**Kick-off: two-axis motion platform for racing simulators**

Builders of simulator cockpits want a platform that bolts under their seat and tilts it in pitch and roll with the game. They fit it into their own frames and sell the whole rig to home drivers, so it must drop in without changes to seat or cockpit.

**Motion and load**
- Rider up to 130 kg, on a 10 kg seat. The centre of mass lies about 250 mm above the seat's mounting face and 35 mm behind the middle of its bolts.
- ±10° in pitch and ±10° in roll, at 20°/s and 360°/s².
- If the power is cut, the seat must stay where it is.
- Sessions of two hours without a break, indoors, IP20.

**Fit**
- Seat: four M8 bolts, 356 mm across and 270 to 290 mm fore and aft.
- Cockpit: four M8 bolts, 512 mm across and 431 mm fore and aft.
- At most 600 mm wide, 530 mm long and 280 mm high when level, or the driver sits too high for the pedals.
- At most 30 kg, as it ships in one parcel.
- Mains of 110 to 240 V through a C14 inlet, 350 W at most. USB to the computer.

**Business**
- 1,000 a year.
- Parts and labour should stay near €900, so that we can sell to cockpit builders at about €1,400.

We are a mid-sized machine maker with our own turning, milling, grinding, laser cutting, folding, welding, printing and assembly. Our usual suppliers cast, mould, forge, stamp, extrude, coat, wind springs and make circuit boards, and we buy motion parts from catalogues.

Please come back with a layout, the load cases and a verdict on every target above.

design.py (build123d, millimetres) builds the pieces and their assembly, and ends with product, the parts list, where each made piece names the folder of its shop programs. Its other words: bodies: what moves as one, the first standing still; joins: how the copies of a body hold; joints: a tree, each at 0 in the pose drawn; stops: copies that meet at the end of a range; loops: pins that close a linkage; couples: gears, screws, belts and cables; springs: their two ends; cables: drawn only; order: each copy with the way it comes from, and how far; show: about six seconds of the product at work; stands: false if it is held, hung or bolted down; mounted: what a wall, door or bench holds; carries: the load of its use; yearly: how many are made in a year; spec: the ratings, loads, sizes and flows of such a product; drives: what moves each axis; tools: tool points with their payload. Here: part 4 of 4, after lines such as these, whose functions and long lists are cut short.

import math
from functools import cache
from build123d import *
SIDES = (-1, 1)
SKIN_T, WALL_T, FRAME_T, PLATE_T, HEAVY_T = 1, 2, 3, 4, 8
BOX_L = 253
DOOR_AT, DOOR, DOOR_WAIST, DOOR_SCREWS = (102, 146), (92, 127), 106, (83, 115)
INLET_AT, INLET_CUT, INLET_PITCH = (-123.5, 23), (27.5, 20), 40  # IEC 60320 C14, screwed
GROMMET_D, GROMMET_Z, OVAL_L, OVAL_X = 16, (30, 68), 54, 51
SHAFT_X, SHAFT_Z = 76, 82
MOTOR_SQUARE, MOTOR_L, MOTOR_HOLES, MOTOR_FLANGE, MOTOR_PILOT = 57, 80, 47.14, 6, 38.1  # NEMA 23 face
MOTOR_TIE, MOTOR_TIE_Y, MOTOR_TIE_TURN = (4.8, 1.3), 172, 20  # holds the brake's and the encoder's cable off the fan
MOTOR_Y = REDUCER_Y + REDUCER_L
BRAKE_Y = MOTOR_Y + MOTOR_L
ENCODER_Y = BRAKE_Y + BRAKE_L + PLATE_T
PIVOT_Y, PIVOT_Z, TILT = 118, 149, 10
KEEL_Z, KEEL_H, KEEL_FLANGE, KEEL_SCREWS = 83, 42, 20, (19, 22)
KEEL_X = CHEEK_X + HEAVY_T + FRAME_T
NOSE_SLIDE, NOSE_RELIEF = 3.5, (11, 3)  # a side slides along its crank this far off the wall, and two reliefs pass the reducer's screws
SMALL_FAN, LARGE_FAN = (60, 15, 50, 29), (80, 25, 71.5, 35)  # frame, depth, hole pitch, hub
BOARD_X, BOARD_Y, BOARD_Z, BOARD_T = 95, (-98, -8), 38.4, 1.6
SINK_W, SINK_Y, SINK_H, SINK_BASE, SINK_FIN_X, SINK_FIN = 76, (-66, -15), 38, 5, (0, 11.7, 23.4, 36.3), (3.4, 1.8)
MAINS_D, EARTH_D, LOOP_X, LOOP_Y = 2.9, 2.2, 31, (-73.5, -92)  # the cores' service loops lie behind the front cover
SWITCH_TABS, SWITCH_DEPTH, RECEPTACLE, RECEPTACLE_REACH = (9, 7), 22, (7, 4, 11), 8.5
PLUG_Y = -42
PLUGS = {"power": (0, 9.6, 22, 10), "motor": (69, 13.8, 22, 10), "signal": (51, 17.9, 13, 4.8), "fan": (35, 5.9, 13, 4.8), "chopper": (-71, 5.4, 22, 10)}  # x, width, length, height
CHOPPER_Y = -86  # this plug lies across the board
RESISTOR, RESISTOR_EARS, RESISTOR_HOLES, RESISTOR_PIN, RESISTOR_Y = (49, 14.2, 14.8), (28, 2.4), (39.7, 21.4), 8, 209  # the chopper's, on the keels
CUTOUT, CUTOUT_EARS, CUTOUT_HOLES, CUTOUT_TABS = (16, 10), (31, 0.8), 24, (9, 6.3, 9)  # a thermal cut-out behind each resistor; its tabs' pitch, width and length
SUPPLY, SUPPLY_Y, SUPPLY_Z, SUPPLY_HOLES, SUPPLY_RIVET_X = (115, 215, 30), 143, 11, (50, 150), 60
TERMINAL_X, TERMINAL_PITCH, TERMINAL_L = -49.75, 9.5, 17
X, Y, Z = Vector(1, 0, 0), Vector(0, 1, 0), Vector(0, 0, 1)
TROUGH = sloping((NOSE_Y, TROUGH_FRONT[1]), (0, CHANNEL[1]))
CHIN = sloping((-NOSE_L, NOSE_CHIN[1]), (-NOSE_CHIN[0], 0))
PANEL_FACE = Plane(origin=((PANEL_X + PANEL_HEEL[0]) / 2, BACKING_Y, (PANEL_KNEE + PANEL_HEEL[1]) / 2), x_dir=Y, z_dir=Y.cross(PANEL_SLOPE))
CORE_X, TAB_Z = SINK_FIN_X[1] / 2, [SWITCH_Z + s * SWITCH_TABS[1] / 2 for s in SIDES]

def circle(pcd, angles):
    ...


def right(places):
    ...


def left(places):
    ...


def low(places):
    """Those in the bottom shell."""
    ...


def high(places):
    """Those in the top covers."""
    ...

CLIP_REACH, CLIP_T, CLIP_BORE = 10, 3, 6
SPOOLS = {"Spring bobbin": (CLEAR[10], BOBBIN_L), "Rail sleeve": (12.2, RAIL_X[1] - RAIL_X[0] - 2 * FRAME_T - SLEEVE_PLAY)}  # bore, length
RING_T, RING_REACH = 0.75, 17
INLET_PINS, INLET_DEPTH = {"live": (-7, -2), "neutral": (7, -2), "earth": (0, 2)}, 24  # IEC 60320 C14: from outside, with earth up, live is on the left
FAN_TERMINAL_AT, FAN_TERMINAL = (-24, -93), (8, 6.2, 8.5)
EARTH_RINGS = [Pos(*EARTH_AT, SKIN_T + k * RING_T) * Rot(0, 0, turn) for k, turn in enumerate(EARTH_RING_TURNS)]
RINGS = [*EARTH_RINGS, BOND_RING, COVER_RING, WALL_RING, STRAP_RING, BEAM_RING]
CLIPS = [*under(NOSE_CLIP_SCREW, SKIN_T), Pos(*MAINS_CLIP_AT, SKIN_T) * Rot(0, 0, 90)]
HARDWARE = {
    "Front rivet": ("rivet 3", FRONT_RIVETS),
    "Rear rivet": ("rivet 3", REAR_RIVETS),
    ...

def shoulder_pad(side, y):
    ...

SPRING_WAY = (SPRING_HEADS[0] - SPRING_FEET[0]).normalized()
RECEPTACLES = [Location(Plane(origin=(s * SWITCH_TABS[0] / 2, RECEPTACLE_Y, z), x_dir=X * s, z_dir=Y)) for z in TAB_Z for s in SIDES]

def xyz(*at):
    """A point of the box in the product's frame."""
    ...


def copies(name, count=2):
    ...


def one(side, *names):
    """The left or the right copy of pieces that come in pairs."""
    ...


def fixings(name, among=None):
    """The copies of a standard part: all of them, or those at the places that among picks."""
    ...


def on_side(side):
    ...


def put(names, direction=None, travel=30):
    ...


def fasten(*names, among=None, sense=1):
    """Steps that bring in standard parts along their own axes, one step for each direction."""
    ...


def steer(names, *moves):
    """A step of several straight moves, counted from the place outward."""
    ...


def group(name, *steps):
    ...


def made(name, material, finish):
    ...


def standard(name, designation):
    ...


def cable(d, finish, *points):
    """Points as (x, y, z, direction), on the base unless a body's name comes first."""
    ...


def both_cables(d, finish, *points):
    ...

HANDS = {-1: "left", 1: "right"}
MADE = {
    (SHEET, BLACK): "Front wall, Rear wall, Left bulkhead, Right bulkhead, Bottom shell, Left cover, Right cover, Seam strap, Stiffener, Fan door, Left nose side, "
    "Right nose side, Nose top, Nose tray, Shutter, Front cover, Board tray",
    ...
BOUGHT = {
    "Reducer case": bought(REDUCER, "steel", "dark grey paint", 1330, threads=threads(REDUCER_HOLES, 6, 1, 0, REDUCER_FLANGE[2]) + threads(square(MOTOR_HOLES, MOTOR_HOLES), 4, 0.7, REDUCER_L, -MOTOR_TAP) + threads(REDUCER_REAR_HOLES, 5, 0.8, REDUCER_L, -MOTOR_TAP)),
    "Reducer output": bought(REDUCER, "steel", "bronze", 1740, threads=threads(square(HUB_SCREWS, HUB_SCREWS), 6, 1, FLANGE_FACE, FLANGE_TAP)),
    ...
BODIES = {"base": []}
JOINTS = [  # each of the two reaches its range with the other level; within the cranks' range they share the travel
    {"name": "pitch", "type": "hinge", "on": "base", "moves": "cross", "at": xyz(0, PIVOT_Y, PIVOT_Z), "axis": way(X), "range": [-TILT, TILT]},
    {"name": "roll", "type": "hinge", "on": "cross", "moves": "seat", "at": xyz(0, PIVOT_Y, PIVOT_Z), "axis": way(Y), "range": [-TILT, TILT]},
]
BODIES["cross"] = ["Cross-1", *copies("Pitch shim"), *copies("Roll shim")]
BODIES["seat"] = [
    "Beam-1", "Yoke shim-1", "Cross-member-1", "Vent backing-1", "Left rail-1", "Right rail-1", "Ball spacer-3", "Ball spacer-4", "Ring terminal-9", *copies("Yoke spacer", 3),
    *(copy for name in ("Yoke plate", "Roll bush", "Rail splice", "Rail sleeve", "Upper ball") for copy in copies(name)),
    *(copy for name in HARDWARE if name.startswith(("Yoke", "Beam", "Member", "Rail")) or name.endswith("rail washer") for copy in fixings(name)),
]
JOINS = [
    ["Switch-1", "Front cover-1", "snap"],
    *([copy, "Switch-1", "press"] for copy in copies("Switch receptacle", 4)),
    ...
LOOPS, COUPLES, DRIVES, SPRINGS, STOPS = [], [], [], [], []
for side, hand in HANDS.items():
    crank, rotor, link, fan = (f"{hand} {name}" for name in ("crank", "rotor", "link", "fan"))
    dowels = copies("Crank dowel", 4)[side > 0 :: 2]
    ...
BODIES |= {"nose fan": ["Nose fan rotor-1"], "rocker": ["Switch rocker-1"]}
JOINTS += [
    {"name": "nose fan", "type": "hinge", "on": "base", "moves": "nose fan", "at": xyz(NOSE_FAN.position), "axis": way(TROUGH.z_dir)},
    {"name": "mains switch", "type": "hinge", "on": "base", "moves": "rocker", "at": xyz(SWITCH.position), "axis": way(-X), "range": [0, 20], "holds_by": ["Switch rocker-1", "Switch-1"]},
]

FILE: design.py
def drive_steps(side):
    hand, here = HANDS[side], on_side(side)
    return [
        group(
            f"{hand} drive",
            put(one(side, "Reducer case", "Reducer output", "Reducer input")),
            put(one(side, "Motor stator", "Motor rotor"), Y),
            *fasten("Motor screw", among=here),
            group(f"{hand} bulkhead", put(f"{hand.title()} bulkhead-1"), *fasten("Middle mount nut", among=here)),
            put(f"@{hand} bulkhead", Y, 130),
            *fasten("Bulkhead screw", among=here),
            put(one(side, "Brake body", "Brake disc"), Y, 45),
            put(one(side, "Encoder plate"), Y, 15),
            *fasten("Brake screw", among=here),
            put(one(side, "Encoder case", "Encoder ring"), Y, 15),
            *fasten("Encoder screw", among=here),
            {"put": one(side, "Motor tie"), "in_place": "tied"},
        ),
        put(f"@{hand} drive", Y, 70),
        *fasten("Reducer screw", among=here),
        put(one(side, "Stop plate"), -Y, 35),
        *fasten("Stop screw", among=here),
    ]


def keel_steps(side):
    hand, here, inward = HANDS[side], on_side(side), -X * side
    return [
        put(one(side, "Pitch shim"), -inward, 12),
        group(f"{hand} cheek", put(one(side, "Cheek")), put(one(side, "Pitch bush"), inward, 12)),
        group(
            f"{hand} keel",
            put(one(side, "Keel")),
            *fasten("Keel clinch nut", among=here),
            put(f"@{hand} cheek", inward),
            *fasten("Cheek screw", among=here),
            put(one(side, "Chopper resistor"), inward),
            *fasten("Resistor screw", among=here),
            put(one(side, "Thermal cut-out"), -inward),
            *fasten("Cut-out screw", among=here),
        ),
        put(f"@{hand} keel", -inward),
    ]


def nose_side_steps(side, *more):
    """The side is threaded over its crank; the right one ends on the USB socket."""
    hand, here, out = HANDS[side], on_side(side), X * side
    off_socket = [out * 3] if side > 0 else []
    return [
        group(f"{hand} nose side", put(f"{hand.title()} nose side-1"), *fasten("Side clinch nut", among=here), *more),
        steer(f"@{hand} nose side", *off_socket, -Y * NOSE_SLIDE, out * 65, -Y * 40),
        *fasten("Nose screw", among=here),
    ]


def crank_steps(side):
    """Hub and crank are pressed together on the bench. Their screws bite 5 before the dowels enter the flange, and draw them home."""
    hand, here = HANDS[side], on_side(side)
    return [
        group(f"{hand} hub", put(one(side, "Crank hub")), put(copies("Crank dowel", 4)[side > 0 :: 2], -Y, 30)),
        group(f"{hand} crank", put(one(side, "Crank")), put(one(side, "Zero flag"), Y, 20), *fasten("Flag screw", among=here), put(f"@{hand} hub", Y, 20)),
        put(f"@{hand} crank", -Y, 40),
        *fasten("Crank screw", among=here),
    ]


def cover_steps(side):
    hand, inward = HANDS[side], -shoulder_pad(side, 0).z_axis.direction
    return [group(f"{hand} cover", put(f"{hand.title()} cover-1"), put(copies("Foam pad", 4)[side > 0 :: 2], inward, 80)), put(f"@{hand} cover", (side, 0, 1.2), 180)]


def door_steps(side):
    hand, here = HANDS[side], on_side(side)
    steps = put(one(side, "Fan door")), *fasten("Fan stud", among=here, sense=-1), put(one(side, "Door fan", "Door fan rotor"), Z, 35), *fasten("Fan nut", among=here)
    return [group(f"{hand} door", *steps), put(f"@{hand} door", -Z, 35)]


def yoke_steps(side):
    """The rear plate brings the spacers, and the front one is pressed onto them."""
    end, spacers = ("front", []) if side < 0 else ("rear", [put(copies("Yoke spacer", 3), -Y, 10)])
    plate = group(f"{end} yoke", put(one(side, "Yoke plate")), put(one(side, "Roll bush"), -Y * side, 12), *spacers)
    return [put(one(side, "Roll shim"), Y * side, 12), plate, put(f"@{end} yoke", Y * side, 12)]


def rail_steps(side):
    hand, here = HANDS[side], on_side(side)
    return [
        group(f"{hand} rail", put(f"{hand.title()} rail-1"), *fasten("Rail stud", among=here, sense=-1)),
        put(f"@{hand} rail", Z, 35),
        steer(one(side, "Rail splice"), X * side * 19, -Z * 30),
        steer(fixings("Rail stud nut", here), X * side * 14, -Z * 30),
    ]

def link_steps(side):
    hand, here, inward = HANDS[side], on_side(side), -X * side
    return [
        group(f"{hand} upper end", put(one(side, "Upper rod end", "Upper liner", "Upper ball")), put(one(side, "Link lock nut"), -Z, 20)),
        group(f"{hand} link", put(one(side, "Lower rod end", "Lower liner", "Lower ball")), put(f"@{hand} upper end", Z, 15)),
        *fasten("Crank pin washer", among=here),
        put(one(side, "Ball spacer"), -Y, 10),
        put(one(side, "Inner rail washer"), inward, 10),
        put(copies("Ball spacer", 4)[2 + (side > 0)], inward, 10),
        put(f"@{hand} link", -Y, 90),
        put(one(side, "Crank pin nut"), Z, 50),
        *fasten("Crank pin", among=here),
        group(f"{hand} spring", put(one(side, "Spring")), *(steer(one(side, name), SPRING_WAY * 3 * s, inward * 35) for s, name in zip((1, -1), SPOOLS))),
        put(f"@{hand} spring", -Y, 120),  # with the seat pitched forward the spring pulls only 15 N
        *fasten("Rail pin", "Outer rail washer", "Rail pin nut", among=here),
        *fasten("Spring stud", "Spring stud washer", "Spring stud nut", among=here),
    ]


def panel_steps(side):
    hand, here, out = HANDS[side], on_side(side), X * side
    slope = Vector(side * PANEL_FACE.z_dir.X, 0, PANEL_FACE.z_dir.Z)
    return [
        group(f"{hand} panel", put(f"{hand.title()} panel-1"), put(one(side, "Backing plate"), -slope, 60), *fasten("Panel rivet", among=here)),
        *fasten("Panel washer", among=here),
        put(f"@{hand} panel", out),
        put(copies("Panel collar", 6)[side > 0 :: 2], out, 10),
        *fasten("Panel screw", among=here),
    ]


def for_both(steps):
    return [step for side in SIDES for step in steps(side)]


ORDER = [
    put("Front wall-1"),
    *fasten("Wall clinch nut", "Inlet clinch nut", "Front mount nut"),
    *fasten("Wall stud", sense=-1),
    put("Ring terminal-7", Y, 45),
    *fasten("Wall stud nut"),
    put(copies("Drive plate"), Y, 40),
    put(copies("Stop pin", 4), -Y, 10),
    *fasten("Drive plate screw", "Drive plate nut"),
    put(copies("Spring bracket"), -Y, 10),
    *fasten("Bracket screw", "Bracket nut"),
    put(copies("Grommet") + copies("Oval grommet"), -Y, 10),
    put("Mains inlet-1", -Y),
    *fasten("Inlet screw"),
    group("supply", put("Power supply-1"), put(copies("Supply bracket"), -Z, 10), *fasten("Supply screw")),
    group(
        "bottom",
        put("Bottom shell-1"),
        *fasten("Door clinch nut"),
        *fasten("Earth stud", "Clip stud", sense=-1),
        put(copies("Stiffener"), Z, 45),
        *fasten("Stiffener rivet"),
        put("@supply", Z, 45),
        *fasten("Supply rivet"),
    ),
    steer("@bottom", Y * 3, -Z * 50),
    *fasten("Front rivet", among=low),
    # The box is wired now, while nothing lies over the supply's terminals; the leads go in through the grommets with their bare ends first.
    *(put(ring, Z, 45) for ring in copies("Ring terminal", len(EARTH_RINGS))),
    *fasten("Earth nut"),
    put("Cable clip-2", Z, 45),
    *fasten("Clip nut", among=lambda places: places[1:]),
    *for_both(drive_steps),
    *fasten("Bulkhead rivet", among=low),
    group("strap", put("Seam strap-1"), *fasten("Strap stud", sense=-1), put("Ring terminal-8", Z, 15), *fasten("Strap stud nut")),
    group(
        "pedestal",
        put("Cross-1"),
        *for_both(keel_steps),
        steer("@strap", -Y * 20, Z * 20, -Y * 190),
        put(fixings("Strap nut"), -Z, 40),
        *fasten("Strap screw"),
        put("Tie sleeve-1", Z, 45),
        *fasten("Tie washer", "Tie screw", "Tie nut"),
    ),
    put("@pedestal", Y, BOX_L),
    *fasten("Front keel screw"),
    group("rear wall", put("Rear wall-1"), *fasten("Rear mount nut")),
    put("@rear wall", Y, 40),
    *fasten("Rear keel screw"),
    *fasten("Rear rivet", among=low),
    *for_both(crank_steps),
    *nose_side_steps(-1, *fasten("Bond screw"), put("Ring terminal-5", X, 10), *fasten("Bond nut")),
    group(
        "board",
        put("Board-1"),
        put(["Lamp block-1", "USB socket-1", "Fan terminal-1", *copies("Bridge chip"), *copies("Limit sensor")], Z, 15),
        put(["Power plug-1", "Chopper plug-1", *copies("Motor plug"), *copies("Signal plug"), *copies("Fan plug")], -Z, 15),
    ),
    group("board tray", put("Board tray-1"), *fasten("Standoff", sense=-1), *fasten("Tray clinch nut"), put("@board", Z), *fasten("Board screw")),
    steer("@board tray", X * 20, -Y * 110),
    *fasten("Board tray screw", among=left),
    *nose_side_steps(1),
    *fasten("Board tray screw", among=right),
    put(copies("Sink spacer", 4), Z, 100),
    put("Heat sink-1", Z, 100),
    *fasten("Sink screw"),
    put(copies("Cable comb"), Z, 60),  # with the four mains cores in them; the cores' ends and the cover's earth lead hang out in front
    *for_both(cover_steps),  # each cover is pinned at the strap, and a 3.4 drill is run through skin and tab before a rivet goes in
    *fasten("Front rivet", "Rear rivet", "Bulkhead rivet", among=high),
    *fasten("Mount rivet", "Strap rivet"),
    *for_both(door_steps),
    *fasten("Door screw"),
    group("shutter", put("Shutter-1"), *fasten("Shutter clinch nut")),
    group("nose tray", put("Nose tray-1"), put("@shutter", CHIN.z_dir, 40), *fasten("Shutter screw")),
    put("@nose tray", -Z, 40),
    *fasten("Nose tray screw"),
    group(
        "nose top",
        put("Nose top-1"),
        *fasten("Trough clinch nut"),
        put(["Nose fan-1", "Nose fan rotor-1"], -TROUGH.z_dir, 35),
        *fasten("Nose fan screw", "Nose fan nut"),
        put("Cable clip-1", -TROUGH.z_dir, 35),
        *fasten("Clip screw", "Clip nut", among=lambda places: places[:1]),
    ),
    put("@nose top", Z, 85),
    *fasten("Nose top screw"),
    # The cover is wired while it is held 50 in front of the nose; the loops fold in behind it as it closes.
    group(
        "front cover",
        put("Front cover-1"),
        put(["Switch-1", "Switch rocker-1"], -Y),
        *fasten("Cover stud", sense=-1),
        put("Ring terminal-6", Y, 25),
        *fasten("Cover stud nut"),
        put(copies("Switch receptacle", 4), Y, 10),
    ),
    put("@front cover", -Y, 50),
    *fasten("Cover screw"),
    *yoke_steps(1),
    *yoke_steps(-1),
    group("beam", put("Beam-1"), *fasten("Beam clinch nut"), *fasten("Beam stud", sense=-1), put("Ring terminal-9", Y, 15), *fasten("Beam stud nut")),
    put("@beam", Z, 65),
    steer("Yoke shim-1", X * 80, -Z * 25, Y * 60),
    *fasten("Yoke screw", "Yoke nut", "Yoke tip screw"),
    group("cross-member", put("Cross-member-1"), put("Vent backing-1", -Z), *fasten("Member rivet")),
    put("@cross-member", Z, 40),
    put(fixings("Member rear nut"), -Z, 25),
    *fasten("Member screw", "Member rear screw"),
    *for_both(rail_steps),
    put(fixings("Rail side nut"), -Z, 25),
    *fasten("Rail side screw", "Rail top screw"),
    put(fixings("Rail top nut"), -Z, 35),
    put(fixings("Member nut"), -Z, 25),
    *(steer(fixings("Member bolt", on_side(side)), -X * side * 27, -Z * 30) for side in SIDES),
    *for_both(link_steps),
    *for_both(panel_steps),
]

# Mains, 110-240 V 3.5 A: inlet - double-pole switch - supply, in double-insulated cores of 0.75 mm2, held by a P-clip, the upper grommet and two combs, 3 clear of the fins.
# Earth runs from the inlet to its stud, and on to supply, front wall, nose and front cover; the heat sink is earthed by its screws, the seat frame by a lead past the joint.
# The fuse is the supply's own. Earth points, rivet holes and the lands under screw heads are masked from the coat, which bonds the other sheets.
# 24 V 14.6 A from the supply over two pairs of 1.5 mm2 to the power plug; the board makes 12 V 0.1 A (gates), 5 V 0.3 A (sensors) and 3.3 V from it.
# Each motor: its bridge chip (on the heat sink, with paste), two phase shunts, motor plug, three-core cable. At 0.057 N m/A, 70 N m on the crank take 5.6 A and 120 N m 9.7 A;
# the chip limits at 11.6 A, cycle by cycle. From the shunts the controller holds each drive's draw from the supply to 5.5 A, which gives 70 N m at full speed
# (5.2 A) and 120 N m up to a third of it; with brakes, fans and logic that is 12.1 A at most. It also stops a stalled or hot motor, and finds the zero at low current.
# When both axes call for full acceleration, it holds each to 300 degrees/s2.
# Each brake (0.29 A): a 1 A fuse, a MOSFET with its gate driver and a 33 V clamp, by which it closes in about 20 ms, motor plug, two-core cable.
# What the motors give back, 200 W at most and about 25 W on average: from 27.5 V a comparator and a MOSFET put the two resistors on the keels across the rail (3 ohm, 9.2 A), by the chopper plug.
# A 10 A slow fuse guards their leads. Two cut-outs in series with them open at 100 C if the MOSFET shorts (in use the keels reach about 70 C); the controller reads the MOSFET's drain and then stops.
# From 30 V a second comparator pulls both fault lines, so that an open chopper can't overcharge the 35 V capacitors.
# A fault line goes to its timer's break input, which shorts the motor's phases without the program; the controller, or its watchdog, then drops the brake.
# Each motor's encoder, with its commutation tracks, and its thermistor: signal plug, eight-core cable. Each crank's zero: a reflex sensor on the board under its flag.
# Each crank's limit: a slotted sensor, which pulls the fault line when the flag leaves it, 2.5 degrees before a stop; from 70 degrees a second the crank halts in about one.
# At the final test each crank is run against both stops at low current, and their middle is stored as its zero.
# Fans: one 1 A fuse and one MOSFET; each door fan (0.1 A) by its fan plug and a two-core lead, the nose fan (0.07 A) by the green terminal.
# The road's vibration is played by the two drives, one at each side of the seat.
# The mains switch is the stop: without 24 V the bridges are dead and the brakes' springs hold the seat.
TERMINAL = [TERMINAL_X + k * TERMINAL_PITCH for k in range(9)]  # L, N, earth, three minus, three plus
TERMINAL_Y, TERMINAL_Z = SUPPLY_Y - SUPPLY[1] / 2 + TERMINAL_L - 7.5, SUPPLY_Z + SUPPLY[2] - 10.5
LIVE, NEUTRAL, EARTH = ((INLET_AT[0] + INLET_PINS[pin][0], INLET_DEPTH, INLET_AT[1] + INLET_PINS[pin][1]) for pin in ("live", "neutral", "earth"))
RING_ENDS = [tuple((ring * Pos(RING_REACH, 0, 2.2)).position) for ring in RINGS]
FAN_LEAD = (CLIPS[0] * Pos(-CLIP_REACH, 0, (CLIP_BORE + CLIP_T) / 2)).position
MAINS_CLIP = (CLIPS[1] * Pos(-CLIP_REACH, 0, (CLIP_BORE + CLIP_T) / 2)).position
PLUG_END = {kind: PLUG_Y + size[2] for kind, size in PLUGS.items()}
RESISTOR_X, RESISTOR_END = KEEL_X - FRAME_T - RESISTOR[2] / 2, RESISTOR[0] / 2 + RESISTOR_PIN
CUTOUT_X, CUTOUT_END = KEEL_X + CUTOUT[1] + CUTOUT_EARS[1], CUTOUT_TABS[0] / 2 + CUTOUT_TABS[2]


def to_switch(side, row):
    """Through the upper grommet, both combs and a service loop, which lets the cover come 60 forward, to a receptacle on the switch."""
    x, z, out = side * 3.2, GROMMET_Z[1] + (3 if row else -3), X * side
    end = (RECEPTACLES[2 * row + (side > 0)] * Pos(RECEPTACLE_REACH, 0, RECEPTACLE[2] - RECEPTACLE[1] / 2 - 0.3)).position
    turn = (LOOP_Y[0] - LOOP_Y[1]) / 2
    run = [(CORE_X, SINK_Y[1] - 1, -Y), (CORE_X, SINK_Y[0] + 2, -Y), (CORE_X + turn, LOOP_Y[0], out), (LOOP_X, LOOP_Y[0], out), (LOOP_X + turn, LOOP_Y[0] - turn, -Y), (LOOP_X, LOOP_Y[1], -out)]
    return [(x, 8, z, -Y), (x, -3, z, -Y), *((side * a, b, TAB_Z[row], to) for a, b, to in run), (*end, -out)]


def through_clip(k):
    """The upper or the lower of two cores in the P-clip."""
    return [(*(MAINS_CLIP + X * 6 * s + Z * k * MAINS_D / 2), X) for s in SIDES]


def under_motor(d, angle, y, lift=0):
    """A point of a cable that lies along the right motor, turned inward from its underside by the angle."""
    (x, z), = circle(MOTOR_SQUARE - 1 + d + 2 * lift, [-90 - angle])
    return SHAFT_X + x, y, SHAFT_Z + z, Y


CABLES = [  # a cable of several cores is drawn as one
    cable(MAINS_D, "brown rubber", (*LIVE, Y), (-126, 39, 21, (1, 0.8, 0)), (-108, 40, 14, (1, -0.2, -0.8)), *through_clip(1), (-56, 28, 11, (1, -0.2, 0.2)), (-33, 22, 17, (1, -0.1, 0.8)), (-20, 21, 48, (0.4, 0, 1)), *to_switch(-1, 0)),
    cable(MAINS_D, "blue rubber", (*NEUTRAL, Y), (-108, 35, 11, (1, 0.2, -0.9)), *through_clip(-1), (-55, 31, 7, (1, -0.2, 0.2)), (-30, 26, 15, (1, -0.1, 0.8)), (-15, 25, 47, (0.6, 0, 1)), *to_switch(1, 0)),
    cable(MAINS_D, "brown rubber", (TERMINAL[0], TERMINAL_Y, TERMINAL_Z, Z), (-38, 42, 44, X), (-24, 41, 54, (0.5, -0.3, 1)), (-9, 27, 70, (0.7, -1, 0.3)), *to_switch(-1, 1)),
    cable(MAINS_D, "blue rubber", (TERMINAL[1], TERMINAL_Y, TERMINAL_Z, Z), (-31, 41, 39.5, X), (-5, 38, 54, (0.6, -0.4, 1)), (3, 22, 71, (0, -1, 0.2)), *to_switch(1, 1)),
    cable(EARTH_D, "#9ac81e rubber", (*EARTH, Y), (EARTH[0], 36, 16, (0, 1, -1.5)), (*RING_ENDS[0], Y)),
    cable(EARTH_D, "#9ac81e rubber", (*RING_ENDS[1], X), (-85, 66, 26, Z), (-74, 64, 39, (1, 0, 0.2)), (-56, 60, 44, X), (-40, 54, 44, (1, -0.7, 0)), (TERMINAL[2], TERMINAL_Y, TERMINAL_Z, -Z)),
    cable(
        EARTH_D, "#9ac81e rubber", (*RING_ENDS[2], Y), (-110, 96, 10, X), (-86, 86, 26, (0.3, -0.5, 1)), (-72, 76, 39.5, (1, -0.2, 0.2)), (-55, 72, 44, (1, -0.2, 0.2)), (-16, 52, 56, (1, -0.8, 0.5)), (-2.5, 20, 65, (0.2, -1, -0.1)), (0, 0, GROMMET_Z[1] - 4.6, -Y),
        (-4, -11, 59, (-0.4, -1, -0.7)), (-6, -22, 56, -Y), (-6, -70, 56, -Y), (-16, -80, 56, -X), (-44, -80, 56, -X), (-64, -81, 76, (-1, 0, 1.5)), (-83, -82, 92, -X), (*RING_ENDS[4], -Z),
    ),
    cable(EARTH_D, "#9ac81e rubber", (*RING_ENDS[5], -X), (-74, -89, 73, Y), (-72, -55, 72, Y), (-74, -45, 82, Z), (-78, -55, 93, -Y), (-85, -76, 96, (-0.8, -1, 0)), (*RING_ENDS[4], -Z)),  # 130 long
    cable(EARTH_D, "#9ac81e rubber", (*RING_ENDS[6], -X), (-113.5, 12, 35.5, Y), (-126, 36, 36, (-0.8, 1, 0)), (-146, 52, 26, (-0.8, 0.6, -1)), (-151, 62, 12, (0.3, 0.6, -1)), (*RING_ENDS[3], X)),
    *(
        cable(2.6, finish, (TERMINAL[k], TERMINAL_Y - 3.3, TERMINAL_Z - 1.2, -Y), (2 * x + k - 5.5, 22, 20 + z, -Y), (x, 6, GROMMET_Z[0] + z, -Y), (x, -4, GROMMET_Z[0] + z, -Y), (x, PLUG_END["power"], BOARD_Z - 5 + z, -Y))
        for k, finish, x, z in ((4, "black rubber", -2.1, -2.1), (5, "black rubber", -2.1, 2.1), (6, "red rubber", 2.1, 2.1), (7, "red rubber", 2.1, -2.1))
    ),
    *both_cables(5.5, "black rubber", (72, PLUG_END["motor"], 33.4, Y), (72, 2, 31, Y), (72, 50, 34.5, Y), (SHAFT_X, 117, 34.5, Y), (SHAFT_X, 137, SHAFT_Z - 28, Z)),
    *both_cables(
        3, "grey rubber", (65, PLUG_END["motor"], 33.4, Y), (65, 2, 31, Y), (66, 50, 34.5, Y), (66, MOTOR_Y + 6, 34.5, Y),
        under_motor(3, MOTOR_TIE_TURN - 4, MOTOR_TIE_Y - 4), under_motor(3, MOTOR_TIE_TURN - 4, MOTOR_TIE_Y + 4), under_motor(3, MOTOR_TIE_TURN - 4, BRAKE_Y + 2), (SHAFT_X - 6.3, BRAKE_Y + 15, SHAFT_Z - 22.1, (0.3, 1, 1)),
    ),
    *both_cables(
        4, "grey rubber", (PLUGS["signal"][0], PLUG_END["signal"], 35.6, Y), (57, 2, 31, Y), (61, 32, 34.5, Y), (61, MOTOR_Y + 6, 34.5, Y),
        under_motor(4, MOTOR_TIE_TURN + 3, MOTOR_TIE_Y - 4), under_motor(4, MOTOR_TIE_TURN + 3, MOTOR_TIE_Y + 4), under_motor(4, MOTOR_TIE_TURN + 3, ENCODER_Y - 7), (SHAFT_X - 5.5, ENCODER_Y + 7, SHAFT_Z - 13, (0.4, -0.1, 1)),
    ),
    *both_cables(2.5, "black rubber", (PLUGS["fan"][0], PLUG_END["fan"], 36, Y), (42, 2, 28, Y), (66, 21, 26, X), (94, 50, 26, Y), (DOOR_AT[0], DOOR_AT[1] - LARGE_FAN[0] / 2, 20, Y)),
    cable(EARTH_D, "black rubber", (*RING_ENDS[7], Y), (1, 139, 115, (0.1, 1, 0.5)), (7, 151, 133, (0.2, 0.3, 1)), ("seat", 11, 154, 168, (0.1, -0.1, 1)), ("seat", *RING_ENDS[8], X)),
    *(  # under the board's tray, through the right oval grommet and over the supply to the resistors
        cable(
            2.2, "white rubber", (PLUGS["chopper"][0] + PLUGS["chopper"][2], CHOPPER_Y, BOARD_Z - 5 + 2.1 * s, X), (-10, -82 - 1.5 * s, 27, X), (28 + 1.5 * s, -55, 26, Y), (31.5 + 1.5 * s, -6, 30, Y), (31.5 + 1.5 * s, 8, 30, Y),
            (27 + 1.5 * s, 36, 47, (-0.1, 1, 0.3)), (22 + 1.5 * s, 100, 50, Y), (5 * s, 150, 58, (0, 1, 0.6)), (9 * s, RESISTOR_Y - RESISTOR_END - 2, 79, (s, 0.3, 0.6)), (s * RESISTOR_X, RESISTOR_Y - RESISTOR_END + 2, KEEL_Z, X * s),
        )
        for s in SIDES
    ),
    *both_cables(  # from each resistor, under its keel, to its cut-out; and from one cut-out to the other
        2.2, "white rubber", (RESISTOR_X, RESISTOR_Y + RESISTOR_END - 2, KEEL_Z, -Z), (RESISTOR_X + 2, RESISTOR_Y + RESISTOR_END - 2, 65, -Z), (33, RESISTOR_Y + RESISTOR_END - 4, 56, X),
        (CUTOUT_X, RESISTOR_Y + RESISTOR_END - 7, 68, Z), (CUTOUT_X, RESISTOR_Y + CUTOUT_END - 2, KEEL_Z, -Y),
    ),
    cable(
        2.2, "white rubber", (-CUTOUT_X, RESISTOR_Y - CUTOUT_END + 2, KEEL_Z, -Y), (-CUTOUT_X + 2, RESISTOR_Y - CUTOUT_END - 8, 70, -Z), (-29, RESISTOR_Y - CUTOUT_END - 8, 57, X),
        (29, RESISTOR_Y - CUTOUT_END - 8, 57, X), (CUTOUT_X - 2, RESISTOR_Y - CUTOUT_END - 8, 70, Z), (CUTOUT_X, RESISTOR_Y - CUTOUT_END + 2, KEEL_Z, Y),
    ),
    *(
        cable(
            1.3, finish, (-16 - k, -32.5, 98, Y), (-8, FAN_LEAD.Y + k, FAN_LEAD.Z, X), (8, FAN_LEAD.Y + k, FAN_LEAD.Z, X), (28, FAN_LEAD.Y + k, 98, X), (44 + k, -34, 95, -Y), (50 + k, -72, 90, -Y),
            (52, -85 - k, 78, -Z), (52, -85 - k, 57, -Z), (40, -83 - k, 45, -X), (-15, -81 - k, 45, -X), (FAN_TERMINAL_AT[0] + 1.75 * k, FAN_TERMINAL_AT[1] + FAN_TERMINAL[1] / 2, 44, -Y),
        )
        for k, finish in ((-1, "yellow rubber"), (1, "red rubber"))  # red to the terminal's plus pole, yellow to its switched minus
    ),
]
LAP = [(23, 23, 0.8), (-23, -23, 1.3), (21, -21, 1.1), (-21, 21, 1.2), (18, 4, 0.9), (0, 0, 0.6)]
RIDER_KG, SEAT_KG, RIDER_HEIGHT = 130, 10, 300  # the rider's centre of mass lies this far above the pivot

product = {
    "name": "Two-axis under-seat motion platform",
    "yearly": 1000,
    "pieces": {
        **{key: entry for (material, finish), names in MADE.items() for name in names.split(", ") for key, entry in made(name, material, finish).items()},
        **BOUGHT,
        **{name: standard(name, designation) for name, (designation, _) in HARDWARE.items()},
    },
    "bodies": BODIES,
    "joins": JOINS,
    "joints": JOINTS,
    "stops": STOPS,
    "loops": LOOPS,
    "couples": COUPLES,
    "springs": SPRINGS,
    "drives": DRIVES,
    "cables": CABLES,
    "tools": [{"on": "Cross-member-1", "at": xyz(0, PIVOT_Y, PIVOT_Z + RIDER_HEIGHT), "payload_kg": RIDER_KG}],
    "carries": [{"on": ["Left rail-1", "Right rail-1"], "newtons": round(9.81 * (RIDER_KG + SEAT_KG))}],
    "stands": False,
    "mounted": ["Left panel-1", "Right panel-1"],  # their feet are bolted into the cockpit
    "order": ORDER,
    "show": [
        {"move": {"mains switch": 20}, "seconds": 0.3},
        *(
            {"move": {"left crank": left_angle, "right crank": right_angle, **dict.fromkeys(("left fan", "right fan", "nose fan"), 720 * k)}, "seconds": seconds}
            for k, (left_angle, right_angle, seconds) in enumerate(LAP, 1)
        ),
    ],
    "spec": {"grams": 28500, "volts": 230, "watts": 350, "ip": 20, "loads": [{"joint": "right crank", "newton_metres": 70}, {"joint": "left crank", "newton_metres": 70}]},
}
